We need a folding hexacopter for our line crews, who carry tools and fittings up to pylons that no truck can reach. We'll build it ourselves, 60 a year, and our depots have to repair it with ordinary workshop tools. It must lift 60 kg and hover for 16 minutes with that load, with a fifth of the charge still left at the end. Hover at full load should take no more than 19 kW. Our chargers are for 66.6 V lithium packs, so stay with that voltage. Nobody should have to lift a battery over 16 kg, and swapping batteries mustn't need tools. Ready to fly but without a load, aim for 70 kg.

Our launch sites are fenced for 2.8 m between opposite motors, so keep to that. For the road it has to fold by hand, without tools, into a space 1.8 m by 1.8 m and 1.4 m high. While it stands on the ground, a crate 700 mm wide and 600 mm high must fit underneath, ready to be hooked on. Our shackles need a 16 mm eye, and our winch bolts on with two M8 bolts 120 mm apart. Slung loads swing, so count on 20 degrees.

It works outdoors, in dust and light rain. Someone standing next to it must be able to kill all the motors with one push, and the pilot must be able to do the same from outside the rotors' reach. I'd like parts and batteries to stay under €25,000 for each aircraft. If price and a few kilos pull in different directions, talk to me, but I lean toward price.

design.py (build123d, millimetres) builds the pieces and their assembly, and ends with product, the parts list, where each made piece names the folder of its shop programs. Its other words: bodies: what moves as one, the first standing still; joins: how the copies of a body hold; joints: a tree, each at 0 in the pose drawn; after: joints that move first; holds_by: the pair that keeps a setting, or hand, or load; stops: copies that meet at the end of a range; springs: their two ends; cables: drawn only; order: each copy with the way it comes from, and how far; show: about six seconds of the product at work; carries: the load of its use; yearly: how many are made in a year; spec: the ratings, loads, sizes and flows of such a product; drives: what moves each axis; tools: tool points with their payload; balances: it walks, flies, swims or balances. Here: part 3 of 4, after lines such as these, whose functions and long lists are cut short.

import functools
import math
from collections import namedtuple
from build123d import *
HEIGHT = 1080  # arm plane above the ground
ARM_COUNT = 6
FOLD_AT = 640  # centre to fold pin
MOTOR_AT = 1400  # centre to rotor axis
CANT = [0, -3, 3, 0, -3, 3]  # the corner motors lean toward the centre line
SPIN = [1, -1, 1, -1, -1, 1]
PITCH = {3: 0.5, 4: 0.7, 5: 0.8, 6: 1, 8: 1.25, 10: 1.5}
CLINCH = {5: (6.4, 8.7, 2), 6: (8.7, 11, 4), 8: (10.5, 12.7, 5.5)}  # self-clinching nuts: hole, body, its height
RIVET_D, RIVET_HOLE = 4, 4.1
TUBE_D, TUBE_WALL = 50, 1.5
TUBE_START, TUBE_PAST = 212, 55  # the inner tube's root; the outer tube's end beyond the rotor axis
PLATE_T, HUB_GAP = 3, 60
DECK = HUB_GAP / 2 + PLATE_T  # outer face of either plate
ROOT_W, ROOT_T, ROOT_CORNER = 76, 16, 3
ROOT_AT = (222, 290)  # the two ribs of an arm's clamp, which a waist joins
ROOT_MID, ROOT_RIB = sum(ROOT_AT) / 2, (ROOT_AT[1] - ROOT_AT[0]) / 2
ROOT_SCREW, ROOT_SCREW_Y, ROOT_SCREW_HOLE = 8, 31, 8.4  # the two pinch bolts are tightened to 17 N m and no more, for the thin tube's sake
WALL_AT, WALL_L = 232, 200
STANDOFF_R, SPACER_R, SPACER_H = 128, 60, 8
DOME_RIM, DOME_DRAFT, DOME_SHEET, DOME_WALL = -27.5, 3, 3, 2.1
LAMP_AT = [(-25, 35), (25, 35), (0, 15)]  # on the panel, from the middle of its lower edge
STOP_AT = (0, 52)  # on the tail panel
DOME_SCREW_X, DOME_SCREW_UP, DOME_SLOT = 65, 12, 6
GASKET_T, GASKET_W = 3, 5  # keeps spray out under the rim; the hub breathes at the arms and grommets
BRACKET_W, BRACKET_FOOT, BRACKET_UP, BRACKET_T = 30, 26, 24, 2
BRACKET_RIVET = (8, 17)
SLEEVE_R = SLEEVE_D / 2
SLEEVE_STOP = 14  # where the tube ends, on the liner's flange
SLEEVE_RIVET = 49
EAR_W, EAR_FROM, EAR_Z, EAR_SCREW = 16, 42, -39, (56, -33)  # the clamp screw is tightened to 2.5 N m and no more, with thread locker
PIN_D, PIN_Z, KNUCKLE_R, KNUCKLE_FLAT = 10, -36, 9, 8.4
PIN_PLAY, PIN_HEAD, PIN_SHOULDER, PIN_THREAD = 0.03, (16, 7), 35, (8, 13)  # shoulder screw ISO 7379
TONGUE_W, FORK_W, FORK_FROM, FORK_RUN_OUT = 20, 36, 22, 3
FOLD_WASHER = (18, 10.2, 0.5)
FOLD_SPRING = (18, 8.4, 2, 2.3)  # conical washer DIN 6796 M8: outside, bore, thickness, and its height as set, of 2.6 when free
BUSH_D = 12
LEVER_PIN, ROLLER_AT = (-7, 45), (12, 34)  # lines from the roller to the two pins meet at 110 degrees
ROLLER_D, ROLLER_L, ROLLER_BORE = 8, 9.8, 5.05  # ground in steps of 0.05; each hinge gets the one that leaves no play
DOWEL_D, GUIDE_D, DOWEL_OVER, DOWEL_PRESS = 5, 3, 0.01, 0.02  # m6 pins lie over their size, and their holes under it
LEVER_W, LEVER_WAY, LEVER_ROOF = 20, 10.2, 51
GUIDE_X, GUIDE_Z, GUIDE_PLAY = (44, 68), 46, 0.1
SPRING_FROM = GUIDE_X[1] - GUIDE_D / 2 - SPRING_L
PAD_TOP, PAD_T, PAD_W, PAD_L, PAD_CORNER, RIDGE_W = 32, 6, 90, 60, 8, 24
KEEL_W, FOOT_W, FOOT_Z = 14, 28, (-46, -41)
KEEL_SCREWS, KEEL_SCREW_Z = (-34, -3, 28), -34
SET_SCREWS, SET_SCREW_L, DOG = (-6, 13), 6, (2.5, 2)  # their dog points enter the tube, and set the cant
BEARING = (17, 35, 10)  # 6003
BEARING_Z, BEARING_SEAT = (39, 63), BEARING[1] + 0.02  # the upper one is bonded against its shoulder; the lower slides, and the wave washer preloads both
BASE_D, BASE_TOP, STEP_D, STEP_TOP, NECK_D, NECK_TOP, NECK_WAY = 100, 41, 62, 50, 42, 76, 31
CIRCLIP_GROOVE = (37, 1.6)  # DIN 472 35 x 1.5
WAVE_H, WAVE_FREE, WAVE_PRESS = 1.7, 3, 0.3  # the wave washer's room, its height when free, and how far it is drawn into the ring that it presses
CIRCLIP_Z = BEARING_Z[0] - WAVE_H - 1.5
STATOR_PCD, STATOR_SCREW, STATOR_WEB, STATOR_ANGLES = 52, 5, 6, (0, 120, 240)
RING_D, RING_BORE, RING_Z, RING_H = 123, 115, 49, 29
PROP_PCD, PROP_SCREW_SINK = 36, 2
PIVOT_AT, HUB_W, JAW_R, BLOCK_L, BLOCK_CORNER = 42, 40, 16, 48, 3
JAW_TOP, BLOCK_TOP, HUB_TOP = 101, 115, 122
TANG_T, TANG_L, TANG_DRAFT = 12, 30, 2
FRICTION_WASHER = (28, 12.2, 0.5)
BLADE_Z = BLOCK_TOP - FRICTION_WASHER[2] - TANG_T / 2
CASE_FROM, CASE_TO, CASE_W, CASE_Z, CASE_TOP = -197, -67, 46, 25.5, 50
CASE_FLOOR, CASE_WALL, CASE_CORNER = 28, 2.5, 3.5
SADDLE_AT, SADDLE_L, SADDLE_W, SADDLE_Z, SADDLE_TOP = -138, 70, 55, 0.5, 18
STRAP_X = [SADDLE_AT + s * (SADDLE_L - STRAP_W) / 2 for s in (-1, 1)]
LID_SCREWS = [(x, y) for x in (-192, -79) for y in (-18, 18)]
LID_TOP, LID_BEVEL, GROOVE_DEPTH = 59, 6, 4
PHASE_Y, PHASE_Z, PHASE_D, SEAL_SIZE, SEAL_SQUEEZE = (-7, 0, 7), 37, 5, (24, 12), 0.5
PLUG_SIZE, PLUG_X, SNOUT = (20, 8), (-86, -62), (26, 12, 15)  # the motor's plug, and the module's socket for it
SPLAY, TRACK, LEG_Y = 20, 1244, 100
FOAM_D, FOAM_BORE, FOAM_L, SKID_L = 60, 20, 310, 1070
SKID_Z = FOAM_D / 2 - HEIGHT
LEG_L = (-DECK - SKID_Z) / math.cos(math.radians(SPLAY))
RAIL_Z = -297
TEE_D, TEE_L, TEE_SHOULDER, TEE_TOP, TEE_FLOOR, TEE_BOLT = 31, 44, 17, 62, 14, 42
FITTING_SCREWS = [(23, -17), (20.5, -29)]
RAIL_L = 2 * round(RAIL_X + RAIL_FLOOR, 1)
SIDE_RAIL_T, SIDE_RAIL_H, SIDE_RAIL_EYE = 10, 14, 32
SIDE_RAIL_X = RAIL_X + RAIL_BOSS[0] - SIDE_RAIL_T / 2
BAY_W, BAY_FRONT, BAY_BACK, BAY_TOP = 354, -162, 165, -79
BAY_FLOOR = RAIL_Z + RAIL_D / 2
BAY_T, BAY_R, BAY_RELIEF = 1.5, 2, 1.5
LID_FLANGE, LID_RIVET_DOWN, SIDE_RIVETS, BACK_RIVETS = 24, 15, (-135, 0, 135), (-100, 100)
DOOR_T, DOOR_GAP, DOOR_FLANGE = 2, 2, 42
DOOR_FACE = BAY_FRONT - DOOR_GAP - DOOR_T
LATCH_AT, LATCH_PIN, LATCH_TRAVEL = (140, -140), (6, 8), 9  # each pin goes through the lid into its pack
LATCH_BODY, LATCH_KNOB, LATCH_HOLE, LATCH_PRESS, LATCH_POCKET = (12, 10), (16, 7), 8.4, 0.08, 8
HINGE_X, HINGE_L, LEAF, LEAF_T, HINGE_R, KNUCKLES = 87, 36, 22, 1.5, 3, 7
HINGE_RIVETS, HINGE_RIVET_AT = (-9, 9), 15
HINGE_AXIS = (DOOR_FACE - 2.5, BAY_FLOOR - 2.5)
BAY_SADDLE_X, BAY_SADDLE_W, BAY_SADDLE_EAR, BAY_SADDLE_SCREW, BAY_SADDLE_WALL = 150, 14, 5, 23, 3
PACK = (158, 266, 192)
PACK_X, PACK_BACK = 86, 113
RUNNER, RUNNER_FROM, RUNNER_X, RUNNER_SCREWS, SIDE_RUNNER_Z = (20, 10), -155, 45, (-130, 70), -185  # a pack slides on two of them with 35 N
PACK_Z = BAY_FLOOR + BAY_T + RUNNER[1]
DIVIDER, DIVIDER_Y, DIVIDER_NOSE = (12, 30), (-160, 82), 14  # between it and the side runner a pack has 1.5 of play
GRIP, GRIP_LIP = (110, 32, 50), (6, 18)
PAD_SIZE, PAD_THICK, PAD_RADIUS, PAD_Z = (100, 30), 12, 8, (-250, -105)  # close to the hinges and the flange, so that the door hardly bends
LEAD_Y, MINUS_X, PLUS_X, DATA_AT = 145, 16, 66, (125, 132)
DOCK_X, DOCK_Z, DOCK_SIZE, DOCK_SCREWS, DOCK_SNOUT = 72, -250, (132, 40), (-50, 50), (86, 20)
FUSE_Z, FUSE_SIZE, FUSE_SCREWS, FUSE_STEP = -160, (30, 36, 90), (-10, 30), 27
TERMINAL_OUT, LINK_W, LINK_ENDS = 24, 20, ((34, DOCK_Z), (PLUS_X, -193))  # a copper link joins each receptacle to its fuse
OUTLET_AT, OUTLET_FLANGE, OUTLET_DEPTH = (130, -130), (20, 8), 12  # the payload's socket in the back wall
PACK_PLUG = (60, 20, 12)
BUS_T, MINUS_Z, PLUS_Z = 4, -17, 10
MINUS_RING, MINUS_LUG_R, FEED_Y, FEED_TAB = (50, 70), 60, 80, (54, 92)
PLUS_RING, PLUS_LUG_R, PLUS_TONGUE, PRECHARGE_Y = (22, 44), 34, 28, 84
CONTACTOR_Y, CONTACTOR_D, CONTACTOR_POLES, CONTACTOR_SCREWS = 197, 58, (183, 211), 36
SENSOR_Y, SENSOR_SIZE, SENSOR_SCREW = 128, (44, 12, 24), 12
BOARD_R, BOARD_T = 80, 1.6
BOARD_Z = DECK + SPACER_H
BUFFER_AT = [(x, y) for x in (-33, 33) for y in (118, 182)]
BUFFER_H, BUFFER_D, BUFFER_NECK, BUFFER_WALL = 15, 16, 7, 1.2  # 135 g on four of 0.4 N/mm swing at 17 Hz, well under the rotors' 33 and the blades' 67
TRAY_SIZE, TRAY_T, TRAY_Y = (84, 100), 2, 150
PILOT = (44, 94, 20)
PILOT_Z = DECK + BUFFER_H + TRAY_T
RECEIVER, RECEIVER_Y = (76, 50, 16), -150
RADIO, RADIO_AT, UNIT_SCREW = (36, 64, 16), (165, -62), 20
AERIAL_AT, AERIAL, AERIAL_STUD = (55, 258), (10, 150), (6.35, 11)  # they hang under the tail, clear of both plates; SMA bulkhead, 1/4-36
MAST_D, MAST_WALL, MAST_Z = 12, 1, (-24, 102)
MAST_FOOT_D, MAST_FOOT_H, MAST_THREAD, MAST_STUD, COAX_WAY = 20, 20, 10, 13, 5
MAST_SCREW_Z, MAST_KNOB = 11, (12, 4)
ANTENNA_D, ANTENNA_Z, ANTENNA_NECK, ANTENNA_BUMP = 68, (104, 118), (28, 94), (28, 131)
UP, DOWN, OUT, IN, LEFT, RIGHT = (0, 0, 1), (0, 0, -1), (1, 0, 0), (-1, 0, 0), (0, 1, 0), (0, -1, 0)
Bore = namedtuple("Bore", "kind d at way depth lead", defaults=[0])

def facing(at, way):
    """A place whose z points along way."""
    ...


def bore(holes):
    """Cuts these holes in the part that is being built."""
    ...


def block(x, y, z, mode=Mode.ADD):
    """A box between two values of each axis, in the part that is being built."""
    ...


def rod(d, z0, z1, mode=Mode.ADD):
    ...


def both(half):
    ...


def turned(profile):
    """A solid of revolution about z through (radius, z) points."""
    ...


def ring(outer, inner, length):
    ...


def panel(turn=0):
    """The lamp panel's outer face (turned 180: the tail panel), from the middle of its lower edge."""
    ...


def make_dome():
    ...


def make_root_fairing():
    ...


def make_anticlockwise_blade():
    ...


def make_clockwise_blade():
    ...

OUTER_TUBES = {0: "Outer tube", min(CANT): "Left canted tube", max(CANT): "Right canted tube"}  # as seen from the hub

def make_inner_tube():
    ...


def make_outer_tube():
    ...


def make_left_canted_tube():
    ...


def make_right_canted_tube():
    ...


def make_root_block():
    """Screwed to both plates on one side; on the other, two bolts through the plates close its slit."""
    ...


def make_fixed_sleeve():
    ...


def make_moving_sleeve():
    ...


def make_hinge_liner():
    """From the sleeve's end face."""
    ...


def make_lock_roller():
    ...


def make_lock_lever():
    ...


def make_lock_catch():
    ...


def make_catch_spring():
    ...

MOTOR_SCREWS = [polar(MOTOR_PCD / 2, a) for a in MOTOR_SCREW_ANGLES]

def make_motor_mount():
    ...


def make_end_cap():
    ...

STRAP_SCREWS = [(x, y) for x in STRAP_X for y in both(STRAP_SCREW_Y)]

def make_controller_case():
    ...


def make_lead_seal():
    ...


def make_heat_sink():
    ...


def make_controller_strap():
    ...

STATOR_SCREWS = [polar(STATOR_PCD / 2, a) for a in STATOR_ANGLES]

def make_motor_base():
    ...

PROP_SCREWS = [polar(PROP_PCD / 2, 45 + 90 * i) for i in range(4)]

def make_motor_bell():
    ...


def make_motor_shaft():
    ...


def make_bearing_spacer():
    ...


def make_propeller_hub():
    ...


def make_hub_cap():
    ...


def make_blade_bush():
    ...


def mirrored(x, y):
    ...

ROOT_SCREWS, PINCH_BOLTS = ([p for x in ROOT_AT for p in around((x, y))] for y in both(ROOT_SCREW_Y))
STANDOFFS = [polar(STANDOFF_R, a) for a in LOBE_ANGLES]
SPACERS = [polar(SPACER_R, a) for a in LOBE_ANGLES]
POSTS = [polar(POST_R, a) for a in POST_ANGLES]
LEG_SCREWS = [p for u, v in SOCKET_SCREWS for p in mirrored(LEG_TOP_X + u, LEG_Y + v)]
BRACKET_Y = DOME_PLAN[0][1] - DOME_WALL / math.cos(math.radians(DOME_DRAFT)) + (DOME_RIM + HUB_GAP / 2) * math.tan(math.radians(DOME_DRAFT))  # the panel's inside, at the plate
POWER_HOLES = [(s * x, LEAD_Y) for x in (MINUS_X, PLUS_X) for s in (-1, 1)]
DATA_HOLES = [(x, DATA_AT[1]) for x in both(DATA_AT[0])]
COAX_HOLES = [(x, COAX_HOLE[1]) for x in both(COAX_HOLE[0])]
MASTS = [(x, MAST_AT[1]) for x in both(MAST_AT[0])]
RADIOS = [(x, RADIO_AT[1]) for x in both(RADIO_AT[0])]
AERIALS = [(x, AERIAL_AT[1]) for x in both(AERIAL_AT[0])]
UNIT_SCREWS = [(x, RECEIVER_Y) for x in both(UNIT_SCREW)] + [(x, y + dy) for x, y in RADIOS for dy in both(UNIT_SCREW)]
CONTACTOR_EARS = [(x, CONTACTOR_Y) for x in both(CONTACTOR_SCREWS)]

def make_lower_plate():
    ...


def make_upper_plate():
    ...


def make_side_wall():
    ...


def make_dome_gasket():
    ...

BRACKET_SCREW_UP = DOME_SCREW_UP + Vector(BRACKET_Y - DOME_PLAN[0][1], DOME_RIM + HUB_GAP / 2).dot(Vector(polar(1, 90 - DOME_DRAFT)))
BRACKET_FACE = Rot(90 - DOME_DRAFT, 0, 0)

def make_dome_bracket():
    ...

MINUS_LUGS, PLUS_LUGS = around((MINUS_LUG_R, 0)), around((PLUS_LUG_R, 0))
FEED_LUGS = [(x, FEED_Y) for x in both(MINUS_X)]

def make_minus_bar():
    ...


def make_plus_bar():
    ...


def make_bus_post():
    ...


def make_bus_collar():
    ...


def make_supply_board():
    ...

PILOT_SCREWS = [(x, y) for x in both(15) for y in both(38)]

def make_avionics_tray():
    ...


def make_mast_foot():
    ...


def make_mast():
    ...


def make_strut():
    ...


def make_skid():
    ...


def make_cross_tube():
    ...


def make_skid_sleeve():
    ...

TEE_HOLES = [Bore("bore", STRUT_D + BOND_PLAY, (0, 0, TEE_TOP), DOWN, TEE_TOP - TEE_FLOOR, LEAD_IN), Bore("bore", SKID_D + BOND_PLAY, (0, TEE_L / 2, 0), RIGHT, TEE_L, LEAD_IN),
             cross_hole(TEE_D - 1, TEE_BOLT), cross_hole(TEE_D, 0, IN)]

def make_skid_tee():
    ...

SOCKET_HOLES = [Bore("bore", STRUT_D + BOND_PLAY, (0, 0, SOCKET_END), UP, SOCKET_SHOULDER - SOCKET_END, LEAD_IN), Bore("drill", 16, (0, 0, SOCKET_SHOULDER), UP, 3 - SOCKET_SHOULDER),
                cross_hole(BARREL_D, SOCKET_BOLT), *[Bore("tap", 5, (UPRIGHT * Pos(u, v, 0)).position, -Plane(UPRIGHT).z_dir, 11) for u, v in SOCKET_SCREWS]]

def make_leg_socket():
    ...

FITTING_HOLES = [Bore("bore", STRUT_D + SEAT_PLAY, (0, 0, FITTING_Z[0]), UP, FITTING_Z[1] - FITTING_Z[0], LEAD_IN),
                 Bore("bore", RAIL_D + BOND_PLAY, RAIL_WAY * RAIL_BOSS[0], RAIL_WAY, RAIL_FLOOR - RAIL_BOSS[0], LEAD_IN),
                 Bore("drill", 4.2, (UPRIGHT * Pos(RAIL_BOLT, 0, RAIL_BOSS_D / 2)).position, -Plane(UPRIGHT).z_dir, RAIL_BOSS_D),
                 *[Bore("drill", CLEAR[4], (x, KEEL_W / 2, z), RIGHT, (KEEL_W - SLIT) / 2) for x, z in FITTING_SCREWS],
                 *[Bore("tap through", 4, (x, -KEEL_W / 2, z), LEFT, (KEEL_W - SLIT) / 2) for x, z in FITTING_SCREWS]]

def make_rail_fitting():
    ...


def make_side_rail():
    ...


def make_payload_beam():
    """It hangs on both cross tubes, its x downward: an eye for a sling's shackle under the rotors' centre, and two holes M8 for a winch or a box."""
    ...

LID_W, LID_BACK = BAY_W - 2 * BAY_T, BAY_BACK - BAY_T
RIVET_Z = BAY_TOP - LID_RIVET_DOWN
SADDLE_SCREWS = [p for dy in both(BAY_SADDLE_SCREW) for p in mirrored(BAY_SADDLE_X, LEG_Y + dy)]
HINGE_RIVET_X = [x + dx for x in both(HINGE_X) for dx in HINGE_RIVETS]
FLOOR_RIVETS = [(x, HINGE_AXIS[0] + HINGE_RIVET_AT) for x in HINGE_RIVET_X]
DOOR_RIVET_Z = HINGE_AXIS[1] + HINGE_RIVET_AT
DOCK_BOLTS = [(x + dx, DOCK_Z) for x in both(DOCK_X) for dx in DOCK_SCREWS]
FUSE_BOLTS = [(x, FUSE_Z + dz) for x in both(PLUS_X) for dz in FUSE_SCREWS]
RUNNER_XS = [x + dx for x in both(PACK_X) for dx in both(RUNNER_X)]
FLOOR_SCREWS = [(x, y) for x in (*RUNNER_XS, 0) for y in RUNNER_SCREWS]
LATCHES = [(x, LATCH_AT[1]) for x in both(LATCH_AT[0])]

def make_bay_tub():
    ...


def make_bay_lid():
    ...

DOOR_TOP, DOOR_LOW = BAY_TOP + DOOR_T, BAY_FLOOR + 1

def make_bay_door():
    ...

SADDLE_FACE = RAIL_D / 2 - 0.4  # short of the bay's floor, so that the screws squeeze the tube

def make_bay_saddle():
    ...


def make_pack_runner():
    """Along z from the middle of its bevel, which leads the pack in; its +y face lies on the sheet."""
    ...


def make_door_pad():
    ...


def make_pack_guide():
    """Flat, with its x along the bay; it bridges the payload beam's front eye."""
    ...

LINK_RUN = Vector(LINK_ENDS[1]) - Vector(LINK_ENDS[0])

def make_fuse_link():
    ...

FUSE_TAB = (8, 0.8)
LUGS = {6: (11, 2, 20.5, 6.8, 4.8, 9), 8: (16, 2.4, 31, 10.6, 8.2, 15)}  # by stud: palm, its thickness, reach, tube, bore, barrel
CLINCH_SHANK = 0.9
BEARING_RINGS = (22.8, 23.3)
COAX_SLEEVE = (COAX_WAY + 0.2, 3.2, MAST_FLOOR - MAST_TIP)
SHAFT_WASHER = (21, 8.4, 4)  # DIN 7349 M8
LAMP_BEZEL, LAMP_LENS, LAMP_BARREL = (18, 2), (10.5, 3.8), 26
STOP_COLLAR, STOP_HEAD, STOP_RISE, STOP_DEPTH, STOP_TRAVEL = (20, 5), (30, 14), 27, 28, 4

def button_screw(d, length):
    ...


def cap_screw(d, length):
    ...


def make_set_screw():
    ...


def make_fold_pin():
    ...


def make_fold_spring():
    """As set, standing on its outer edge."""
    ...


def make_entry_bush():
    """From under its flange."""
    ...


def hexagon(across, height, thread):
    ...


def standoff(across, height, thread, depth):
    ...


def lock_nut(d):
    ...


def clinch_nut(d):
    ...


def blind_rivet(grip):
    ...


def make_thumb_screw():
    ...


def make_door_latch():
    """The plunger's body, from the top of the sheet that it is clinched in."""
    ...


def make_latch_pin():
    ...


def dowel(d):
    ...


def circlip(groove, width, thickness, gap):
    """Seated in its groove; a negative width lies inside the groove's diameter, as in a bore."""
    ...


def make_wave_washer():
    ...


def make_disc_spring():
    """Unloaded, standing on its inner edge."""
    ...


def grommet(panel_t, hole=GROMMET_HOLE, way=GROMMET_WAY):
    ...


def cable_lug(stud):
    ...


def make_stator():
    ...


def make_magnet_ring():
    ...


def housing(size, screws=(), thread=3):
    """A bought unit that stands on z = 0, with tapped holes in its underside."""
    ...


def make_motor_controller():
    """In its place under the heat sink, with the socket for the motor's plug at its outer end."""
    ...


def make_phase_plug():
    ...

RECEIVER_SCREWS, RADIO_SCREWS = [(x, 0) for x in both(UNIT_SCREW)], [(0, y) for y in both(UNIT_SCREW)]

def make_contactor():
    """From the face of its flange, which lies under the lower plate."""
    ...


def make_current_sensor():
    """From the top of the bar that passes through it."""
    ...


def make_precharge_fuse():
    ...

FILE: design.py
def make_rubber_buffer():
    """A hollow ball, whose necks are buttoned into the upper plate and the tray."""
    neck, r, lip = BUFFER_NECK / 2, BUFFER_D / 2, BUFFER_NECK / 2 + 2
    low, top, way = -PLATE_T - 1.5, BUFFER_H + TRAY_T + 1.5, neck - BUFFER_WALL
    with BuildPart() as buffer:
        with BuildSketch(Plane.XZ):
            with BuildLine():
                Polyline((way, 1.5), (way, low), (lip, low), (lip, -PLATE_T), (neck, -PLATE_T), (neck, 0), (lip, 0))
                ThreePointArc((lip, 0), (r, BUFFER_H / 2), (lip, BUFFER_H))
                Polyline((lip, BUFFER_H), (neck, BUFFER_H), (neck, BUFFER_H + TRAY_T), (lip, BUFFER_H + TRAY_T), (lip, top), (way, top), (way, BUFFER_H - 1.5))
                ThreePointArc((way, BUFFER_H - 1.5), (r - BUFFER_WALL, BUFFER_H / 2), (way, 1.5))
            make_face()
        revolve(axis=Axis.Z)
    return buffer.part


def make_aerial():
    """From the face that bears under the lower plate."""
    (d, length), (stud, high) = AERIAL, AERIAL_STUD
    return turned([(0, high), (stud / 2, high), (stud / 2, 0), (d / 2, 0), (d / 2, -25), (d / 2 - 1.5, 2 - length), (d / 2 - 3, -length), (0, -length)])


def make_antenna():
    (low, top), (neck, foot), (bump, tip), r = ANTENNA_Z, ANTENNA_NECK, ANTENNA_BUMP, ANTENNA_D / 2
    return turned([(0, MAST_Z[1]), (MAST_D / 2 + 0.05, MAST_Z[1]), (MAST_D / 2 + 0.05, foot), (neck / 2 - 4, foot), (neck / 2, low - 2), (r - 2, low), (r, low + 2), (r, top - 3), (r - 3, top),
                   (bump / 2 + 3, top + 3), (bump / 2, tip - 3), (bump / 2 - 4, tip), (0, tip)])


def make_lamp():
    with BuildPart() as lamp:
        add(turned([(0, -LAMP_BARREL), (8, -LAMP_BARREL), (8, 0), (LAMP_BEZEL[0] / 2, 0), (LAMP_BEZEL[0] / 2, LAMP_BEZEL[1] - 0.7), (LAMP_BEZEL[0] / 2 - 0.7, LAMP_BEZEL[1]), (0, LAMP_BEZEL[1])]))
        rod(LAMP_LENS[0], 0, LAMP_LENS[1])
        fillet(lamp.edges().sort_by(Axis.Z)[-1], 1.7)
    return lamp.part


def make_stop_switch():
    with BuildPart() as switch:
        rod(STOP_COLLAR[0], 0, STOP_COLLAR[1])
        rod(16, -9.5, 0)
        block(both(5.5), both(5.5), (-STOP_DEPTH, -9.5))
        rod(13.4, 0, STOP_COLLAR[1], Mode.SUBTRACT)
    return switch.part


def make_stop_button():
    with BuildPart() as button:
        rod(STOP_HEAD[0], STOP_RISE - STOP_HEAD[1], STOP_RISE)
        fillet(button.edges().sort_by(Axis.Z)[-1], STOP_HEAD[1] / 2)
        rod(13.1, STOP_TRAVEL, STOP_RISE - STOP_HEAD[1])
    return button.part


def make_pack():
    """From the middle of its rear lower edge."""
    w, length, high = PACK
    with BuildPart() as pack:
        block(both(w / 2), (-length, 0), (0, high))
        fillet(pack.edges().filter_by(Axis.Y), 6)
        (wide, deep, tall), (lip, drop) = GRIP, GRIP_LIP  # the grip, with a lip for the fingers
        block(both(wide / 2), (lip - length, deep - length), ((high - tall) / 2, (high + tall) / 2), Mode.SUBTRACT)
        block(both(wide / 2), (-length, lip - length), ((high - tall) / 2, (high + tall) / 2 - drop), Mode.SUBTRACT)
        bore([Bore("flat", LATCH_POCKET, (x, LATCH_AT[1] - PACK_BACK, high), DOWN, LATCH_PIN[1]) for x in both(LATCH_AT[0] - PACK_X)])
        block(both(PACK_PLUG[0] / 2), (0, PACK_PLUG[1]), [DOCK_Z - PACK_Z + dz for dz in both(PACK_PLUG[2] / 2)])
    return pack.part


def wall_threads(d, points):
    """Tapped holes in the back of a unit whose origin lies on the bay's back wall."""
    return [Bore("flat", d, (x, 0, z), RIGHT, 2.4 * d) for x, z in points]


BACK_WALL = BAY_BACK - BAY_T
DOCK_THREADS = [*wall_threads(5, [(x, 0) for x in DOCK_SCREWS]), Bore("flat", 8, (LINK_ENDS[0][0] - DOCK_X, -TERMINAL_OUT, 0), LEFT, 14)]
FUSE_THREADS = [*wall_threads(4, [(0, z) for z in FUSE_SCREWS]), Bore("flat", 8, (0, -TERMINAL_OUT, LINK_ENDS[1][1] - FUSE_Z), LEFT, 14)]


def make_dock():
    depth, plug, (wide, high) = BACK_WALL - PACK_BACK, PACK_X - DOCK_X, DOCK_SIZE
    with BuildPart() as dock:
        block(both(wide / 2), (-TERMINAL_OUT, 0), both(high / 2))
        block((wide / 2 - DOCK_SNOUT[0], wide / 2), (-depth, 0), both(DOCK_SNOUT[1] / 2))
        block([plug + dx for dx in both(PACK_PLUG[0] / 2 + 0.1)], (-depth, PACK_PLUG[1] + 1 - depth), both(PACK_PLUG[2] / 2 + 0.1), Mode.SUBTRACT)
        bore(DOCK_THREADS)
    return dock.part


def make_fuse_holder():
    """The link's terminal lies in the step; the lead's lug lies under the cover."""
    wide, deep, high = FUSE_SIZE
    with BuildPart() as holder:
        block(both(wide / 2), (-deep, 0), both(high / 2))
        fillet(holder.edges().filter_by(Axis.Z).group_by(Axis.Y)[0], 6)
        block(both(wide), (-deep, -TERMINAL_OUT), (-high / 2, FUSE_STEP - high / 2), Mode.SUBTRACT)
        bore(FUSE_THREADS)
    return holder.part


def make_payload_socket():
    flange, high = OUTLET_FLANGE
    with BuildPart() as socket:
        rod(flange, 0, high)
        rod(16, -OUTLET_DEPTH, 0)
        rod(12, 1, high, Mode.SUBTRACT)
        block(both(1), (4.5, 7), (1, high))  # its key
    return socket.part


def knuckles(first):
    """Along the door hinge's pin: the middles of every second knuckle."""
    return [((i + 0.5) / KNUCKLES - 0.5) * HINGE_L for i in range(first, KNUCKLES, 2)]


def make_floor_leaf():
    """Both leaves of the door hinge count from the middle of its pin, which runs along x."""
    face = BAY_FLOOR - HINGE_AXIS[1]
    with BuildPart() as leaf:
        Cylinder(HINGE_R, HINGE_L, rotation=(0, 90, 0))
        block(both(HINGE_L / 2), (0, LEAF), (face - LEAF_T, face))
        for x in knuckles(1):
            block([x + dx for dx in both(HINGE_L / KNUCKLES / 2 + 0.1)], both(HINGE_R + 0.3), both(HINGE_R), Mode.SUBTRACT)
        Cylinder(HINGE_R / 2, HINGE_L, rotation=(0, 90, 0))
        bore([Bore("drill", RIVET_HOLE, (x, HINGE_RIVET_AT, 0), UP, face) for x in HINGE_RIVETS])
    return leaf.part


def make_door_leaf():
    face = DOOR_FACE - HINGE_AXIS[0]
    with BuildPart() as leaf:
        block(both(HINGE_L / 2), (face - LEAF_T, face), (HINGE_R + 0.3, LEAF))
        with Locations(*[(x, 0, 0) for x in knuckles(1)]):
            block(both(HINGE_L / KNUCKLES / 2), (face - LEAF_T, face), (0, LEAF))
            Cylinder(HINGE_R, HINGE_L / KNUCKLES, rotation=(0, 90, 0))
        Cylinder(HINGE_R / 2 + 0.03, HINGE_L, rotation=(0, 90, 0), mode=Mode.SUBTRACT)
        bore([Bore("drill", RIVET_HOLE, (x, 0, HINGE_RIVET_AT), LEFT, face) for x in HINGE_RIVETS])
    return leaf.part

# ======== Where everything sits

HUB = Pos(0, 0, HEIGHT)
ARMS = [HUB * Rot(0, 0, 360 / ARM_COUNT * k) for k in range(ARM_COUNT)]
HINGES = [arm * Pos(FOLD_AT, 0, 0) for arm in ARMS]
PODS = [arm * Pos(MOTOR_AT, 0, 0) * Rot(cant, 0, 0) for arm, cant in zip(ARMS, CANT)]
ROTORS = [pod * Rot(0, 0, 90) for pod in PODS]
BLADES = [rotor * Rot(0, 0, turn) * Pos(PIVOT_AT, 0, BLADE_Z) for rotor in ROTORS for turn in (0, 180)]
SKIDS = [HUB * Rot(0, 0, turn) * Pos(TRACK / 2, 0, SKID_Z) * Rot(0, -SPLAY, 0) for turn in (0, 180)]
LEGS = [skid * Pos(0, y, 0) for skid in SKIDS for y in both(LEG_Y)]
FITTINGS = [leg * Pos(0, 0, (RAIL_Z - SKID_Z) / math.cos(math.radians(SPLAY))) for leg in LEGS]
BRACKETS = [HUB * Rot(0, 0, turn) * Pos(x, -BRACKET_Y, -HUB_GAP / 2) for turn in (0, 180) for x in both(DOME_SCREW_X)]
LAMPS = [HUB * panel() * Pos(*at) for at in LAMP_AT]
STOP = HUB * panel(180) * Pos(*STOP_AT)
DOOR_HINGES = [HUB * Pos(x, *HINGE_AXIS) for x in both(HINGE_X)]
DOCKS = [HUB * Pos(DOCK_X, BACK_WALL, DOCK_Z), HUB * Pos(-DOCK_X, BACK_WALL, DOCK_Z) * Rot(0, 180, 0)]
MAST_PLACES = [HUB * Pos(*at) * Rot(0, 0, turn) for at, turn in zip(MASTS, (180, 0))]
RUNNERS = [*[HUB * Pos(x, RUNNER_FROM, PACK_Z - RUNNER[1] / 2) for x in RUNNER_XS], *[HUB * Pos(s * (LID_W - RUNNER[1]) / 2, RUNNER_FROM, SIDE_RUNNER_Z) * Rot(0, -90 * s, 0) for s in (-1, 1)]]
LINKS = [HUB * Plane((s * LINK_ENDS[0][0], BACK_WALL - TERMINAL_OUT, DOCK_Z), x_dir=(s * LINK_RUN.X, 0, LINK_RUN.Y), z_dir=RIGHT).location for s in (-1, 1)]
OUTLET = HUB * facing((OUTLET_AT[0], BAY_BACK, OUTLET_AT[1]), LEFT)
ALONG = Rot(0, 90, 0)  # lays a piece's z along x
FLIP = Rot(180, 0, 0)


def on(frames, points, way=UP):
    """These points in each of the frames, with z along way."""
    return [frame * facing(at, way) for frame in frames for at in points]


def level(points, z, way=UP):
    return on([HUB], [(*at, z) for at in points], way)


def flanks(frames, points, half):
    """(x, z) points on both flanks of each frame, with z outward."""
    return [frame * facing((x, way[1] * half, z), way) for frame in frames for x, z in points for way in (LEFT, RIGHT)]


def bolted(frames, holes):
    """The places of the heads and of the nuts of bolts through these holes."""
    ends = [(frame * facing(hole.at, hole.way), hole.depth) for frame in frames for hole in holes]
    return [place * FLIP for place, _ in ends], [place * Pos(0, 0, depth) for place, depth in ends]


TEE_BOLTS = bolted(LEGS, TEE_HOLES[2:])
SOCKET_BOLTS = bolted([leg * Pos(0, 0, LEG_L) for leg in LEGS], SOCKET_HOLES[2:3])
RAIL_BOLTS = bolted(FITTINGS, FITTING_HOLES[2:3])
FEED_POLE = HUB * Pos(0, CONTACTOR_POLES[1], PLUS_Z)

if __name__ == "__main__":
    root_block, inner_tube, outer_tube, root_fairing = make_root_block(), make_inner_tube(), make_outer_tube(), make_root_fairing()
    left_canted_tube, right_canted_tube, side_wall, dome_bracket = make_left_canted_tube(), make_right_canted_tube(), make_side_wall(), make_dome_bracket()

    hinge_liner, fold_washer, fold_spring, entry_bush, phase_plug = make_hinge_liner(), ring(*FOLD_WASHER), make_fold_spring(), make_entry_bush(), make_phase_plug()
    door_latch, latch_pin, door_pad, fuse_link, aerial, thumb_screw = make_door_latch(), make_latch_pin(), make_door_pad(), make_fuse_link(), make_aerial(), make_thumb_screw()
    fixed_sleeve, moving_sleeve, fold_pin, lock_roller = make_fixed_sleeve(), make_moving_sleeve(), make_fold_pin(), make_lock_roller()
    lock_lever, lock_catch, catch_spring, motor_mount, end_cap = make_lock_lever(), make_lock_catch(), make_catch_spring(), make_motor_mount(), make_end_cap()
    controller_case, heat_sink, controller_strap, lead_seal = make_controller_case(), make_heat_sink(), make_controller_strap(), make_lead_seal()
    motor_base, motor_bell, motor_shaft, bearing_spacer = make_motor_base(), make_motor_bell(), make_motor_shaft(), make_bearing_spacer()
    propeller_hub, hub_cap, blade_bush, disc_spring = make_propeller_hub(), make_hub_cap(), make_blade_bush(), make_disc_spring()
    anticlockwise_blade, clockwise_blade = make_anticlockwise_blade(), make_clockwise_blade()
    bus_post, bus_collar, mast, mast_foot = make_bus_post(), make_bus_collar(), make_mast(), make_mast_foot()
    strut, skid, cross_tube, skid_sleeve, skid_tee = make_strut(), make_skid(), make_cross_tube(), make_skid_sleeve(), make_skid_tee()
    leg_socket, rail_fitting, side_rail, bay_saddle, pack_runner = make_leg_socket(), make_rail_fitting(), make_side_rail(), make_bay_saddle(), make_pack_runner()
    stator, magnet_ring, wave_washer, set_screw, module = make_stator(), make_magnet_ring(), make_wave_washer(), make_set_screw(), make_motor_controller()
    inner_ring, outer_ring = ring(BEARING_RINGS[0], BEARING[0], BEARING[2]), ring(BEARING[1], BEARING_RINGS[1], BEARING[2])
    fold_bush, friction_washer, shaft_washer = ring(BUSH_D, PIN_D, TONGUE_W / 2), ring(*FRICTION_WASHER), ring(*SHAFT_WASHER)
    bearing_circlip, aerial_nut, door_rivet = circlip(CIRCLIP_GROOVE[0], -3.4, 1.5, 6.8), hexagon(8, 2, AERIAL_STUD[0]), blind_rivet(LEAF_T + DOOR_T)
    lever_dowel, guide_dowel, arm_lug, feed_lug = dowel(DOWEL_D), dowel(GUIDE_D), cable_lug(6), cable_lug(8)
    sleeve_rivet, bracket_rivet, bay_rivet = blind_rivet(4.2), blind_rivet(PLATE_T + BRACKET_T), blind_rivet(2 * BAY_T)
    hub_standoff, board_spacer, lamp_nut = standoff(7, HUB_GAP, 4, 10), standoff(5.5, SPACER_H, 3, SPACER_H / 2), hexagon(19, 2.5, 16)
    plate_grommet, lid_grommet, coax_sleeve = grommet(PLATE_T), grommet(BAY_T), ring(*COAX_SLEEVE)
    rubber_buffer, antenna, lamp, pack, dock, fuse_holder = make_rubber_buffer(), make_antenna(), make_lamp(), make_pack(), make_dock(), make_fuse_holder()
    floor_leaf, door_leaf, radio = make_floor_leaf(), make_door_leaf(), housing(RADIO, RADIO_SCREWS)

    assembly = Compound(children=[
        HUB * Pos(0, 0, -DECK) * make_lower_plate(),  # Lower plate-1
        HUB * Pos(0, 0, HUB_GAP / 2) * make_upper_plate(),  # Upper plate-1
        *[arm * Rot(0, 0, 30) * Pos(WALL_AT - PLATE_T / 2, 0, 0) * Plane.YZ.location * side_wall for arm in ARMS],  # Side wall
        *[arm * Pos(ROOT_MID, 0, 0) * root_block for arm in ARMS],  # Root block
        *[p * button_screw(ROOT_SCREW, 14) for p in level(ROOT_SCREWS, -DECK, DOWN)],  # Lower root screw
        *[p * button_screw(ROOT_SCREW, 14) for p in level(ROOT_SCREWS, DECK)],  # Upper root screw
        *[p * cap_screw(ROOT_SCREW, 80) for p in level(PINCH_BOLTS, DECK)],  # Pinch bolt
        *[p * lock_nut(ROOT_SCREW) for p in level(PINCH_BOLTS, -DECK, DOWN)],  # Pinch nut
        *[p * hub_standoff for p in level(STANDOFFS, -HUB_GAP / 2)],  # Standoff
        *[p * button_screw(4, 10) for p in level(STANDOFFS, -DECK, DOWN)],  # Lower standoff screw
        *[p * button_screw(4, 10) for p in level(STANDOFFS, DECK)],  # Upper standoff screw
        HUB * make_dome(),  # Dome-1
        HUB * Pos(0, 0, -HUB_GAP / 2) * make_dome_gasket(),  # Dome gasket-1
        *[p * dome_bracket for p in BRACKETS],  # Dome bracket
        *[p * BRACKET_FACE * Pos(0, BRACKET_SCREW_UP, -BRACKET_T) * FLIP * clinch_nut(5) for p in BRACKETS],  # Bracket nut
        *[p * bracket_rivet for p in on(BRACKETS, [(x, BRACKET_RIVET[1], -PLATE_T) for x in both(BRACKET_RIVET[0])], DOWN)],  # Bracket rivet
        *[HUB * panel(turn) * Pos(x, DOME_SCREW_UP) * button_screw(5, 8) for turn in (0, 180) for x in both(DOME_SCREW_X)],  # Dome screw
        LAMPS[0] * lamp,  # Red lamp-1
        LAMPS[1] * lamp,  # Green lamp-1
        LAMPS[2] * lamp,  # Blue lamp-1
        *[p * Pos(0, 0, -DOME_WALL) * FLIP * lamp_nut for p in LAMPS],  # Lamp nut
        STOP * make_stop_switch(),  # Stop switch-1
        STOP * make_stop_button(),  # Stop button-1
        STOP * Pos(0, 0, -DOME_WALL) * FLIP * ring(20, 16, 4),  # Stop nut-1
        *[p * Pos(0, 0, -HUB_GAP / 2) * mast_foot for p in MAST_PLACES],  # Mast foot
        *[p * lock_nut(MAST_THREAD) for p in level(MASTS, -DECK, DOWN)],  # Mast nut
        *[p * coax_sleeve for p in level(MASTS, -DECK - MAST_STUD)],  # Coax sleeve
        *[p * Pos(0, 0, MAST_Z[0]) * mast for p in MAST_PLACES],  # Mast
        *[p * thumb_screw for p in on(MAST_PLACES, [(MAST_FOOT_D / 2, 0, MAST_SCREW_Z - HUB_GAP / 2)], OUT)],  # Mast screw
        *[p * antenna for p in level(MASTS, 0)],  # Antenna
        *[p * aerial for p in level(AERIALS, -DECK)],  # Aerial
        *[p * aerial_nut for p in level(AERIALS, -HUB_GAP / 2)],  # Aerial nut

        *[p * bus_post for p in level(POSTS, -HUB_GAP / 2)],  # Bus post
        *[p * button_screw(5, 14) for p in level(POSTS, -DECK, DOWN)],  # Lower post screw
        HUB * Pos(0, 0, MINUS_Z) * make_minus_bar(),  # Minus bar-1
        *[p * clinch_nut(6) for p in level(MINUS_LUGS, MINUS_Z, DOWN)],  # Minus nut
        *[p * clinch_nut(8) for p in level(FEED_LUGS, MINUS_Z, DOWN)],  # Return nut
        *[p * bus_collar for p in level(POSTS, MINUS_Z + BUS_T)],  # Bus collar
        HUB * Pos(0, 0, PLUS_Z) * make_plus_bar(),  # Plus bar-1
        *[p * clinch_nut(6) for p in level(PLUS_LUGS, PLUS_Z, DOWN)],  # Plus nut
        HUB * Pos(0, PRECHARGE_Y, PLUS_Z + BUS_T) * make_precharge_fuse(),  # Precharge fuse-1
        HUB * Pos(0, PRECHARGE_Y, PLUS_Z + BUS_T + FUSE_TAB[1]) * button_screw(4, 5),  # Precharge screw-1
        *[p * button_screw(5, 14) for p in level(POSTS, PLUS_Z + BUS_T)],  # Upper post screw
        *[arm * Pos(MINUS_LUG_R, 0, MINUS_Z + BUS_T) * arm_lug for arm in ARMS],  # Minus lug
        *[arm * Pos(PLUS_LUG_R, 0, PLUS_Z + BUS_T) * arm_lug for arm in ARMS],  # Plus lug
        *[p * button_screw(6, 10) for p in level(MINUS_LUGS, MINUS_Z + BUS_T + LUGS[6][1])],  # Minus lug screw
        *[p * button_screw(6, 10) for p in level(PLUS_LUGS, PLUS_Z + BUS_T + LUGS[6][1])],  # Plus lug screw
        *[HUB * Pos(*at, MINUS_Z + BUS_T) * Rot(0, 0, 90) * feed_lug for at in FEED_LUGS],  # Return lug
        *[p * button_screw(8, 12) for p in level(FEED_LUGS, MINUS_Z + BUS_T + LUGS[8][1])],  # Return lug screw
        HUB * Pos(0, CONTACTOR_Y, -DECK) * make_contactor(),  # Contactor-1
        *[p * button_screw(5, 10) for p in level(CONTACTOR_EARS, -HUB_GAP / 2)],  # Contactor screw
        *[FEED_POLE * Pos(0, 0, i * LUGS[8][1]) * Rot(0, 0, 180 * i) * feed_lug for i in range(2)],  # Feed lug
        *[HUB * Pos(0, y, PLUS_Z + stack) * button_screw(8, 16) for y, stack in zip(CONTACTOR_POLES, (BUS_T, 2 * LUGS[8][1]))],  # Pole screw
        HUB * Pos(0, SENSOR_Y, PLUS_Z + BUS_T) * make_current_sensor(),  # Current sensor-1
        HUB * Pos(0, SENSOR_Y + SENSOR_SCREW, PLUS_Z + BUS_T + 2) * button_screw(4, 6),  # Sensor screw-1
        *[p * plate_grommet for p in level(POWER_HOLES + DATA_HOLES + COAX_HOLES, -HUB_GAP / 2)],  # Lower grommet
        *[p * plate_grommet for p in level(DATA_HOLES, DECK)],  # Upper grommet
        *[p * board_spacer for p in level(SPACERS, DECK)],  # Board spacer
        *[p * button_screw(3, 6) for p in level(SPACERS, HUB_GAP / 2, DOWN)],  # Spacer screw
        HUB * Pos(0, 0, BOARD_Z) * make_supply_board(),  # Supply board-1
        *[p * button_screw(3, 6) for p in level(SPACERS, BOARD_Z + BOARD_T)],  # Board screw
        *[p * rubber_buffer for p in level(BUFFER_AT, DECK)],  # Rubber buffer
        HUB * Pos(0, TRAY_Y, PILOT_Z - TRAY_T) * make_avionics_tray(),  # Avionics tray-1
        HUB * Pos(0, TRAY_Y, PILOT_Z) * housing(PILOT, PILOT_SCREWS),  # Flight controller-1
        *[Pos(0, TRAY_Y, 0) * p * button_screw(3, 6) for p in level(PILOT_SCREWS, PILOT_Z - TRAY_T, DOWN)],  # Flight controller screw
        HUB * Pos(0, RECEIVER_Y, DECK) * housing(RECEIVER, RECEIVER_SCREWS),  # Satellite receiver-1
        HUB * Pos(*RADIOS[0], DECK) * radio,  # Modem-1
        HUB * Pos(*RADIOS[1], DECK) * radio,  # Radio-1
        *[p * button_screw(3, 8) for p in level(UNIT_SCREWS, HUB_GAP / 2, DOWN)],  # Avionics screw

        *[arm * Pos(TUBE_START, 0, 0) * ALONG * inner_tube for arm in ARMS],  # Inner tube
        *[p * cap_screw(5, 16) for p in on(ARMS, [(ROOT_AT[1], -ROOT_W / 2, 0)], RIGHT)],  # Tube screw
        *[arm * root_fairing for arm in ARMS],  # Root fairing
        *[hinge * fixed_sleeve for hinge in HINGES],  # Fixed sleeve
        *[hinge * moving_sleeve for hinge in HINGES],  # Moving sleeve
        *[p * cap_screw(5, 16) for p in on(HINGES, [(-EAR_SCREW[0], EAR_W / 2, EAR_SCREW[1])], LEFT)],  # Inner clamp screw
        *[p * cap_screw(5, 16) for p in on(HINGES, [(EAR_SCREW[0], EAR_W / 2, EAR_SCREW[1])], LEFT)],  # Outer clamp screw
        *[p * sleeve_rivet for p in flanks(HINGES, [(-SLEEVE_RIVET, 0)], SLEEVE_R)],  # Inner rivet
        *[p * sleeve_rivet for p in flanks(HINGES, [(SLEEVE_RIVET, 0)], SLEEVE_R)],  # Outer rivet
        *[p * fold_bush for p in flanks(HINGES, [(0, PIN_Z)], 0)],  # Fold bush
        *[p * fold_pin for p in on(HINGES, [(0, FORK_W / 2, PIN_Z)], LEFT)],  # Fold pin
        *[p * fold_washer for p in flanks(HINGES, [(0, PIN_Z)], TONGUE_W / 2)],  # Fold washer
        *[p * fold_spring for p in on(HINGES, [(0, -FORK_W / 2, PIN_Z)], RIGHT)],  # Fold spring
        *[p * lock_nut(PIN_THREAD[0]) for p in on(HINGES, [(0, -FORK_W / 2 - FOLD_SPRING[3], PIN_Z)], RIGHT)],  # Fold nut
        *[hinge * facing((0, 0, 0), way) * hinge_liner for hinge in HINGES for way in (IN, OUT)],  # Hinge liner
        *[hinge * lock_lever for hinge in HINGES],  # Lock lever
        *[p * lever_dowel for p in on(HINGES, [(x, -LEVER_W / 2, z) for x, z in (LEVER_PIN, ROLLER_AT)], LEFT)],  # Lever pin
        *[p * lock_roller for p in on(HINGES, [(ROLLER_AT[0], -ROLLER_L / 2, ROLLER_AT[1])], LEFT)],  # Lock roller
        *[p * guide_dowel for p in on(HINGES, [(x, -LEVER_W / 2, GUIDE_Z) for x in GUIDE_X], LEFT)],  # Guide pin
        *[hinge * lock_catch for hinge in HINGES],  # Lock catch
        *[hinge * Pos(SPRING_FROM, 0, GUIDE_Z) * ALONG * catch_spring for hinge in HINGES],  # Catch spring
        *[hinge * Pos(SLEEVE_STOP, 0, 0) * ALONG * outer_tube for hinge, cant in zip(HINGES, CANT) if cant == 0],  # Outer tube
        *[hinge * Pos(SLEEVE_STOP, 0, 0) * ALONG * left_canted_tube for hinge, cant in zip(HINGES, CANT) if cant < 0],  # Left canted tube
        *[hinge * Pos(SLEEVE_STOP, 0, 0) * ALONG * right_canted_tube for hinge, cant in zip(HINGES, CANT) if cant > 0],  # Right canted tube

        *[pod * controller_case for pod in PODS],  # Controller case
        *[pod * heat_sink for pod in PODS],  # Heat sink
        *[pod * module for pod in PODS],  # Motor controller
        *[pod * Pos(SADDLE_AT, 0, CASE_FLOOR) * entry_bush for pod in PODS],  # Entry bush
        *[pod * Pos(PLUG_X[0], 0, PHASE_Z) * Plane.YZ.location * phase_plug for pod in PODS],  # Phase plug
        *[p * cap_screw(3, 12) for p in on(PODS, [(*at, LID_TOP - 3.5) for at in LID_SCREWS])],  # Heat sink screw
        *[pod * Pos(CASE_TO - GASKET_T, 0, PHASE_Z) * Plane.YZ.location * lead_seal for pod in PODS],  # Lead seal
        *[pod * Pos(x, 0, 0) * controller_strap for pod in PODS for x in STRAP_X],  # Controller strap
        *[p * cap_screw(4, 25) for p in on(PODS, [(*at, SADDLE_TOP) for at in STRAP_SCREWS])],  # Strap screw
        *[pod * motor_mount for pod in PODS],  # Motor mount
        *[p * cap_screw(4, 14) for p in on(PODS, [(x, KEEL_W / 2, KEEL_SCREW_Z) for x in KEEL_SCREWS], LEFT)],  # Keel screw
        *[p * set_screw for p in flanks(PODS, [(x, 0) for x in SET_SCREWS], TUBE_D / 2 + SET_SCREW_L - DOG[1])],  # Set screw
        *[pod * Pos(TUBE_PAST, 0, 0) * ALONG * end_cap for pod in PODS],  # End cap
        *[pod * motor_base for pod in PODS],  # Motor base
        *[p * cap_screw(6, 14) for p in on(PODS, [(*at, PAD_TOP - PAD_T) for at in MOTOR_SCREWS], DOWN)],  # Motor screw
        *[pod * Pos(0, 0, z) * outer_ring for pod in PODS for z in BEARING_Z],  # Bearing outer ring
        *[pod * Pos(0, 0, z) * inner_ring for pod in PODS for z in BEARING_Z],  # Bearing inner ring
        *[pod * Pos(0, 0, BEARING_Z[0] + BEARING[2]) * bearing_spacer for pod in PODS],  # Bearing spacer
        *[pod * Pos(0, 0, BEARING_Z[0] - WAVE_H) * wave_washer for pod in PODS],  # Wave washer
        *[pod * Pos(0, 0, CIRCLIP_Z) * bearing_circlip for pod in PODS],  # Bearing circlip
        *[pod * stator for pod in PODS],  # Stator
        *[p * cap_screw(STATOR_SCREW, 12) for p in on(PODS, [(*at, STEP_TOP + STATOR_WEB) for at in STATOR_SCREWS])],  # Stator screw
        *[rotor * motor_shaft for rotor in ROTORS],  # Motor shaft
        *[rotor * motor_bell for rotor in ROTORS],  # Motor bell
        *[rotor * Pos(0, 0, RING_Z) * magnet_ring for rotor in ROTORS],  # Magnet ring
        *[rotor * Pos(0, 0, BEARING_Z[0]) * FLIP * shaft_washer for rotor in ROTORS],  # Shaft washer
        *[rotor * Pos(0, 0, BEARING_Z[0] - SHAFT_WASHER[2]) * FLIP * button_screw(8, 16) for rotor in ROTORS],  # Shaft screw
        *[rotor * propeller_hub for rotor in ROTORS],  # Propeller hub
        *[rotor * hub_cap for rotor in ROTORS],  # Hub cap
        *[p * button_screw(6, 40) for p in on(ROTORS, [(*at, HUB_TOP - PROP_SCREW_SINK) for at in PROP_SCREWS])],  # Hub screw
        *[p * Pos(0, 0, JAW_TOP - BLADE_Z) * blade_bush for p in BLADES],  # Blade bush
        *[p * Pos(0, 0, JAW_TOP - BLADE_Z) * disc_spring for p in BLADES],  # Disc spring
        *[p * FLIP * Pos(0, 0, TANG_T / 2) * friction_washer for p in BLADES],  # Pressure washer
        *[p * Pos(0, 0, TANG_T / 2) * friction_washer for p in BLADES],  # Friction washer
        *[p * Pos(0, 0, HUB_TOP - BLADE_Z) * button_screw(8, 30) for p in BLADES],  # Blade screw
        *[p * anticlockwise_blade for i, p in enumerate(BLADES) if SPIN[i // 2] > 0],  # Anticlockwise blade
        *[p * clockwise_blade for i, p in enumerate(BLADES) if SPIN[i // 2] < 0],  # Clockwise blade

        *[leg * Pos(0, 0, LEG_L) * leg_socket for leg in LEGS],  # Leg socket
        *[p * button_screw(5, 12) for p in level(LEG_SCREWS, -HUB_GAP / 2)],  # Leg screw
        *[leg * Pos(0, 0, TEE_FLOOR) * strut for leg in LEGS],  # Strut
        *[leg * skid_tee for leg in LEGS],  # Skid tee
        *[p * Pos(0, SKID_L / 2, 0) * Rot(90, 0, 0) * skid for p in SKIDS],  # Skid
        *[p * skid_sleeve for p in flanks(SKIDS, [(0, 0)], SKID_L / 2 - FOAM_L)],  # Skid sleeve
        *[p * cap_screw(4, 40) for p in TEE_BOLTS[0] + SOCKET_BOLTS[0]],  # Leg bolt
        *[p * lock_nut(4) for p in TEE_BOLTS[1] + SOCKET_BOLTS[1]],  # Leg nut
        *[p * rail_fitting for p in FITTINGS],  # Rail fitting
        *[p * cap_screw(4, 14) for p in on(FITTINGS, [(x, KEEL_W / 2, z) for x, z in FITTING_SCREWS], LEFT)],  # Fitting screw
        *[HUB * Pos(-RAIL_L / 2, y, RAIL_Z) * ALONG * cross_tube for y in both(LEG_Y)],  # Cross tube
        *[p * cap_screw(4, 35) for p in RAIL_BOLTS[0]],  # Rail bolt
        *[p * lock_nut(4) for p in RAIL_BOLTS[1]],  # Rail nut
        *[HUB * Pos(x - SIDE_RAIL_T / 2, 0, RAIL_Z) * ALONG * side_rail for x in both(SIDE_RAIL_X)],  # Side rail
        HUB * Pos(-SIDE_RAIL_T / 2, 0, RAIL_Z) * ALONG * make_payload_beam(),  # Payload beam-1

        HUB * make_bay_tub(),  # Bay tub-1
        HUB * make_bay_lid(),  # Bay lid-1
        HUB * make_bay_door(),  # Bay door-1
        *[p * bay_rivet for way in (OUT, IN) for p in on([HUB], [(way[0] * BAY_W / 2, y, RIVET_Z) for y in SIDE_RIVETS], way)],  # Side rivet
        *[p * bay_rivet for p in on([HUB], [(x, BAY_BACK, RIVET_Z) for x in BACK_RIVETS], LEFT)],  # Back rivet
        *[p * floor_leaf for p in DOOR_HINGES],  # Floor leaf
        *[p * door_leaf for p in DOOR_HINGES],  # Door leaf
        *[p * bay_rivet for p in level(FLOOR_RIVETS, BAY_FLOOR - LEAF_T, DOWN)],  # Floor rivet
        *[p * door_rivet for p in on([HUB], [(x, DOOR_FACE - LEAF_T, DOOR_RIVET_Z) for x in HINGE_RIVET_X], RIGHT)],  # Door rivet
        *[p * door_latch for p in level(LATCHES, DOOR_TOP)],  # Door latch
        *[p * latch_pin for p in level(LATCHES, DOOR_TOP)],  # Latch pin
        *[p * clinch_nut(5) for p in level(SADDLE_SCREWS, BAY_FLOOR + BAY_T)],  # Saddle nut
        *[HUB * Pos(*at, RAIL_Z) * bay_saddle for at in mirrored(BAY_SADDLE_X, LEG_Y)],  # Bay saddle
        *[p * button_screw(5, 10) for p in level(SADDLE_SCREWS, RAIL_Z + SADDLE_FACE - BAY_SADDLE_EAR, DOWN)],  # Saddle screw
        *[p * Rot(-90, 0, 0) * pack_runner for p in RUNNERS],  # Pack runner
        *[p * button_screw(4, 10) for p in level(FLOOR_SCREWS, BAY_FLOOR, DOWN)],  # Floor screw
        *[p * button_screw(4, 10) for way in (OUT, IN) for p in on([HUB], [(way[0] * BAY_W / 2, y, SIDE_RUNNER_Z) for y in RUNNER_SCREWS], way)],  # Side screw
        *[HUB * Pos(x, DOOR_FACE + DOOR_T, z) * Rot(-90, 0, 0) * door_pad for x in both(PACK_X) for z in PAD_Z],  # Door pad
        HUB * Pos(-DIVIDER[0] / 2, 0, BAY_FLOOR + BAY_T) * Plane.YZ.location * make_pack_guide(),  # Pack guide-1
        *[p * lid_grommet for p in level(POWER_HOLES + DATA_HOLES, BAY_TOP)],  # Lid grommet
        *[p * dock for p in DOCKS],  # Pack receptacle
        *[p * button_screw(5, 10) for p in on([HUB], [(x, BAY_BACK, z) for x, z in DOCK_BOLTS], LEFT)],  # Receptacle screw
        *[HUB * Pos(x, BACK_WALL, FUSE_Z) * fuse_holder for x in both(PLUS_X)],  # Fuse holder
        *[p * fuse_link for p in LINKS],  # Fuse link
        *[p * button_screw(8, 16) for p in on(LINKS, [(x, 0, BUS_T) for x in (0, LINK_RUN.length)])],  # Link screw
        OUTLET * make_payload_socket(),  # Payload socket-1
        OUTLET * Pos(0, 0, -BAY_T) * FLIP * lamp_nut,  # Socket nut-1
        *[p * button_screw(4, 8) for p in on([HUB], [(x, BAY_BACK, z) for x, z in FUSE_BOLTS], LEFT)],  # Wall screw
        *[HUB * Pos(x, PACK_BACK, PACK_Z) * pack for x in both(PACK_X)],  # Battery pack
    ])


# ======== The product

GREEN, DARK, BRIGHT = "#5f735f paint", "#20242c paint", "aluminium"
AL_6061, AL_7075, AL_5052 = "aluminium 6061-T6", "aluminium 7075-T6", "aluminium 5052-H32"
EACH_ARM = range(ARM_COUNT)
MADE = {
    (AL_7075, DARK): ["Lower plate", "Upper plate", "Inner tube", *OUTER_TUBES.values(), "Strut", "Skid", "Cross tube"],
    (AL_7075, GREEN): ["Fixed sleeve", "Moving sleeve", "Lock lever", "Lock catch", "Motor base", "Motor bell"],
    (AL_7075, BRIGHT): ["Propeller hub", "Hub cap"],
    (AL_6061, GREEN): ["Motor mount", "Controller case", "Heat sink", "Controller strap"],
    (AL_6061, DARK): ["Root block", "Leg socket", "Rail fitting", "Skid tee", "Side rail", "Payload beam", "Bay saddle", "Mast", "Mast foot"],
    (AL_5052, DARK): ["Side wall", "Bay tub", "Bay lid", "Bay door"],
    (AL_5052, BRIGHT): ["Dome bracket", "Avionics tray"],
    ("stainless steel 420", "stainless steel"): ["Lock roller"],
    ("stainless steel 303", "stainless steel"): ["Motor shaft", "Bearing spacer", "Blade bush"],
    ("stainless steel 304", "stainless steel"): ["Catch spring"],
    ("copper", "tin"): ["Minus bar", "Plus bar", "Fuse link"],
    ("acetal (POM)", "black plastic"): ["Bus post", "Bus collar", "Hinge liner", "Pack runner", "Pack guide"],
    ("ASA", "#5f735f plastic"): ["Dome", "End cap"],
    ("ASA", "#20242c plastic"): ["Root fairing"],
    ("rubber EPDM", "black rubber"): ["Dome gasket", "Lead seal"],
    ("foam", "#24252a foam"): ["Skid sleeve", "Door pad"],
    ("FR4", "green plastic"): ["Supply board"],
}
# Each screw in metal that has no lock nut or locking patch goes in with medium thread locker
STANDARD = {
    "ISO7380 M3x6": ["Spacer screw", "Board screw", "Flight controller screw"], "ISO7380 M3x8": ["Avionics screw"],
    "ISO7380 M4x5": ["Precharge screw"], "ISO7380 M4x6": ["Sensor screw"], "ISO7380 M4x8": ["Wall screw"], "ISO7380 M4x10": ["Lower standoff screw", "Upper standoff screw", "Floor screw", "Side screw"],
    "ISO7380 M5x8": ["Dome screw"], "ISO7380 M5x10": ["Contactor screw", "Saddle screw", "Receptacle screw"], "ISO7380 M5x12": ["Leg screw"],
    "ISO7380 M5x14": ["Lower post screw", "Upper post screw"], "ISO7380 M6x10": ["Minus lug screw", "Plus lug screw"],
    "ISO7380 M8x12": ["Return lug screw"], "ISO7380 M8x14": ["Lower root screw", "Upper root screw"], "ISO7380 M8x16": ["Pole screw", "Link screw"],
    "ISO7380 M6x40 with locking patch": ["Hub screw"], "ISO7380 M8x16 with locking patch": ["Shaft screw"], "ISO7380 M8x30 with locking patch": ["Blade screw"],
    "ISO4762 M3x12": ["Heat sink screw"], "ISO4762 M4x14": ["Keel screw", "Fitting screw"], "ISO4762 M4x25": ["Strap screw"], "ISO4762 M5x12": ["Stator screw"],
    "ISO4762 M4x35": ["Rail bolt"], "ISO4762 M4x40": ["Leg bolt"], "ISO4762 M5x16": ["Tube screw", "Inner clamp screw", "Outer clamp screw"], "ISO4762 M6x14 with locking patch": ["Motor screw"],
    "ISO4762 M8x80": ["Pinch bolt"], "ISO10511 M4": ["Leg nut", "Rail nut"], "ISO7040 M8": ["Pinch nut", "Fold nut"], "ISO7040 M10": ["Mast nut"],
    "CLINCH M5": ["Bracket nut", "Saddle nut"], "CLINCH M6": ["Minus nut", "Plus nut"], "BEARING 6003": ["Bearing outer ring", "Bearing inner ring"],
}


def tapped(holes, pitch=None, male=False):
    return {"threads": [{"male": male, "d": h.d, "pitch": pitch or PITCH[h.d], "from": list(h.at), "to": list(Vector(h.at) + Vector(h.way) * h.depth)} for h in holes]}


def blind(d, points, depth):
    return tapped([Bore("tap", d, (*at, 0), UP, depth) for at in points])

def unit(names, sold_as, material, finish, grams, **more):
    return {name: {"bought": sold_as, "material": material, "finish": finish, "grams": grams, **more} for name in names.split(", ")}


PANEL_THREAD = [Bore("tap", 16, (0, 0, 0), DOWN, 9.5)]
SMA_PITCH = round(25.4 / 36, 3)
PIECES = {
    **{name: {"folder": name.lower().replace(" ", "_"), "material": material, "finish": finish} for (material, finish), names in MADE.items() for name in names},
    **{name: {"bought": size} for size, names in STANDARD.items() for name in names},
    **unit("Return nut", "self-clinching nut M8", "steel, case-hardened", "zinc steel", 3.3, **tapped([Bore("tap", 8, (0, 0, -CLINCH_SHANK), UP, CLINCH_SHANK + CLINCH[8][2])])),
    **unit("Inner rivet, Outer rivet, Bracket rivet", "blind rivet ISO 15977 4 x 8, dome head", "aluminium AlMg3.5", "aluminium", 0.7, set=True),
    **unit("Side rivet, Back rivet, Floor rivet, Door rivet", "blind rivet ISO 15977 4 x 8, dome head, black", "aluminium AlMg3.5", DARK, 0.7, set=True),
    **unit("Standoff", "hexagon standoff M4 x 60, female-female, 7 across flats, brass", "brass", "brass", 20, **tapped([Bore("tap", 4, (0, 0, 0), UP, 10), Bore("tap", 4, (0, 0, HUB_GAP), DOWN, 10)])),
    **unit("Board spacer", "hexagon standoff M3 x 8, female-female, 5.5 across flats, brass", "brass", "brass", 1.4, **blind(3, [(0, 0)], SPACER_H)),
    **unit("Fold bush", "wrapped composite bush 10 x 12 x 10", "mild steel strip with sintered bronze and PTFE lining", "tin-plated steel", 2.6),
    **unit("Fold pin", "shoulder screw 10 x 35, M8, ISO 7379, 12.9", "alloy steel 12.9", "blackened steel", 36, **tapped([Bore("tap", PIN_THREAD[0], (0, 0, -PIN_SHOULDER), DOWN, PIN_THREAD[1])], male=True)),
    **unit("Fold washer", "bronze thrust washer 18 x 10.2 x 0.5", "phosphor bronze", "bronze", 0.8),
    **unit("Fold spring", "conical spring washer DIN 6796 M8, 18 x 8.4 x 2", "spring steel", "zinc steel", 3.1),
    # At 2700 rpm a blade pulls 6.7 kN, and its neck carries 200 MPa at most, a third of what the laminate bears.
    **unit("Anticlockwise blade", "folding propeller blade, 50 inch, anticlockwise, balanced in pairs, root 12 thick with a 12 mm eye, 450 N a pair", "carbon fibre and epoxy", "#26272c plastic", 290),
    **unit("Clockwise blade", "folding propeller blade, 50 inch, clockwise, balanced in pairs, root 12 thick with a 12 mm eye, 450 N a pair", "carbon fibre and epoxy", "#26272c plastic", 290),
    **unit("Bearing circlip", "circlip DIN 472 35 x 1.5", "spring steel", "blackened spring steel", 3.3),
    **unit("Wave washer", f"wave spring washer for a 35 mm bearing, 34.6 x 29 x 0.4, {WAVE_FREE} high when free, 60 N at {WAVE_H}", "spring steel", "bright steel", 0.9, flexible=True),
    **unit("Lever pin", "hardened dowel pin 5 m6 x 20, steel, ISO 8734", "hardened steel, 60 HRC", "ground steel", 3.1),
    **unit("Guide pin", "hardened dowel pin 3 m6 x 20, steel, ISO 8734", "hardened steel, 60 HRC", "ground steel", 1.1),
    **unit("Shaft washer", "heavy washer DIN 7349 M8, 21 x 4, stainless", "stainless steel 304", "stainless steel", 9),
    **unit("Disc spring", "disc spring DIN 2093 C, 25 x 12.2 x 0.7, 600 N, stainless", "stainless spring steel", "stainless steel", 2.05, flexible=True),
    **unit("Pressure washer", "shim washer 28 x 12.2 x 0.5, stainless, spring hard", "stainless spring steel", "stainless steel", 2),
    **unit("Friction washer", "nylon friction washer 28 x 12.2 x 0.5", "PA6", "white plastic", 0.3),
    **unit("Set screw", "socket set screw with dog point ISO 4028 M4 x 6", "alloy steel 45H", "blackened steel", 0.4, **tapped([Bore("tap", 4, (0, 0, 0), DOWN, SET_SCREW_L - DOG[1])], male=True)),
    **unit("Entry bush", "flanged plastic bush 20 x 23 x 11.5, flange 30 x 1.5", "PA6", "black plastic", 2),
    **unit("Mast screw", "knurled thumb screw M4 x 6, low, head 12 x 4, with locking patch", "stainless steel 303", "blackened steel", 4, **tapped([Bore("tap", 4, (0, 0, 0), DOWN, 6)], male=True)),
    **unit("Door latch", "self-clinching spring plunger, 6 mm pin, 9 mm stroke, with rest position", "stainless steel 303", "stainless steel", 7),
    **unit("Latch pin", "self-clinching spring plunger, 6 mm pin, 9 mm stroke, with rest position", "stainless steel 303", "blackened steel", 12),
    **unit("Floor leaf, Door leaf", "butt hinge 36 x 44 x 1.5, stainless, two rivet holes a leaf", "stainless steel 304", "blackened steel", 12),
    **unit("Lower grommet, Upper grommet", "rubber grommet for a 20 mm hole, 20 x 15, 3 mm panel", "rubber", "black rubber", 2.2, flexible=True),
    **unit("Lid grommet", "rubber grommet for a 20 mm hole, 20 x 15, 1.5 mm panel", "rubber", "black rubber", 2, flexible=True),
    **unit("Coax sleeve", "silicone sleeving 5.2 x 3.2, 22 long", "silicone", "black rubber", 0.3),
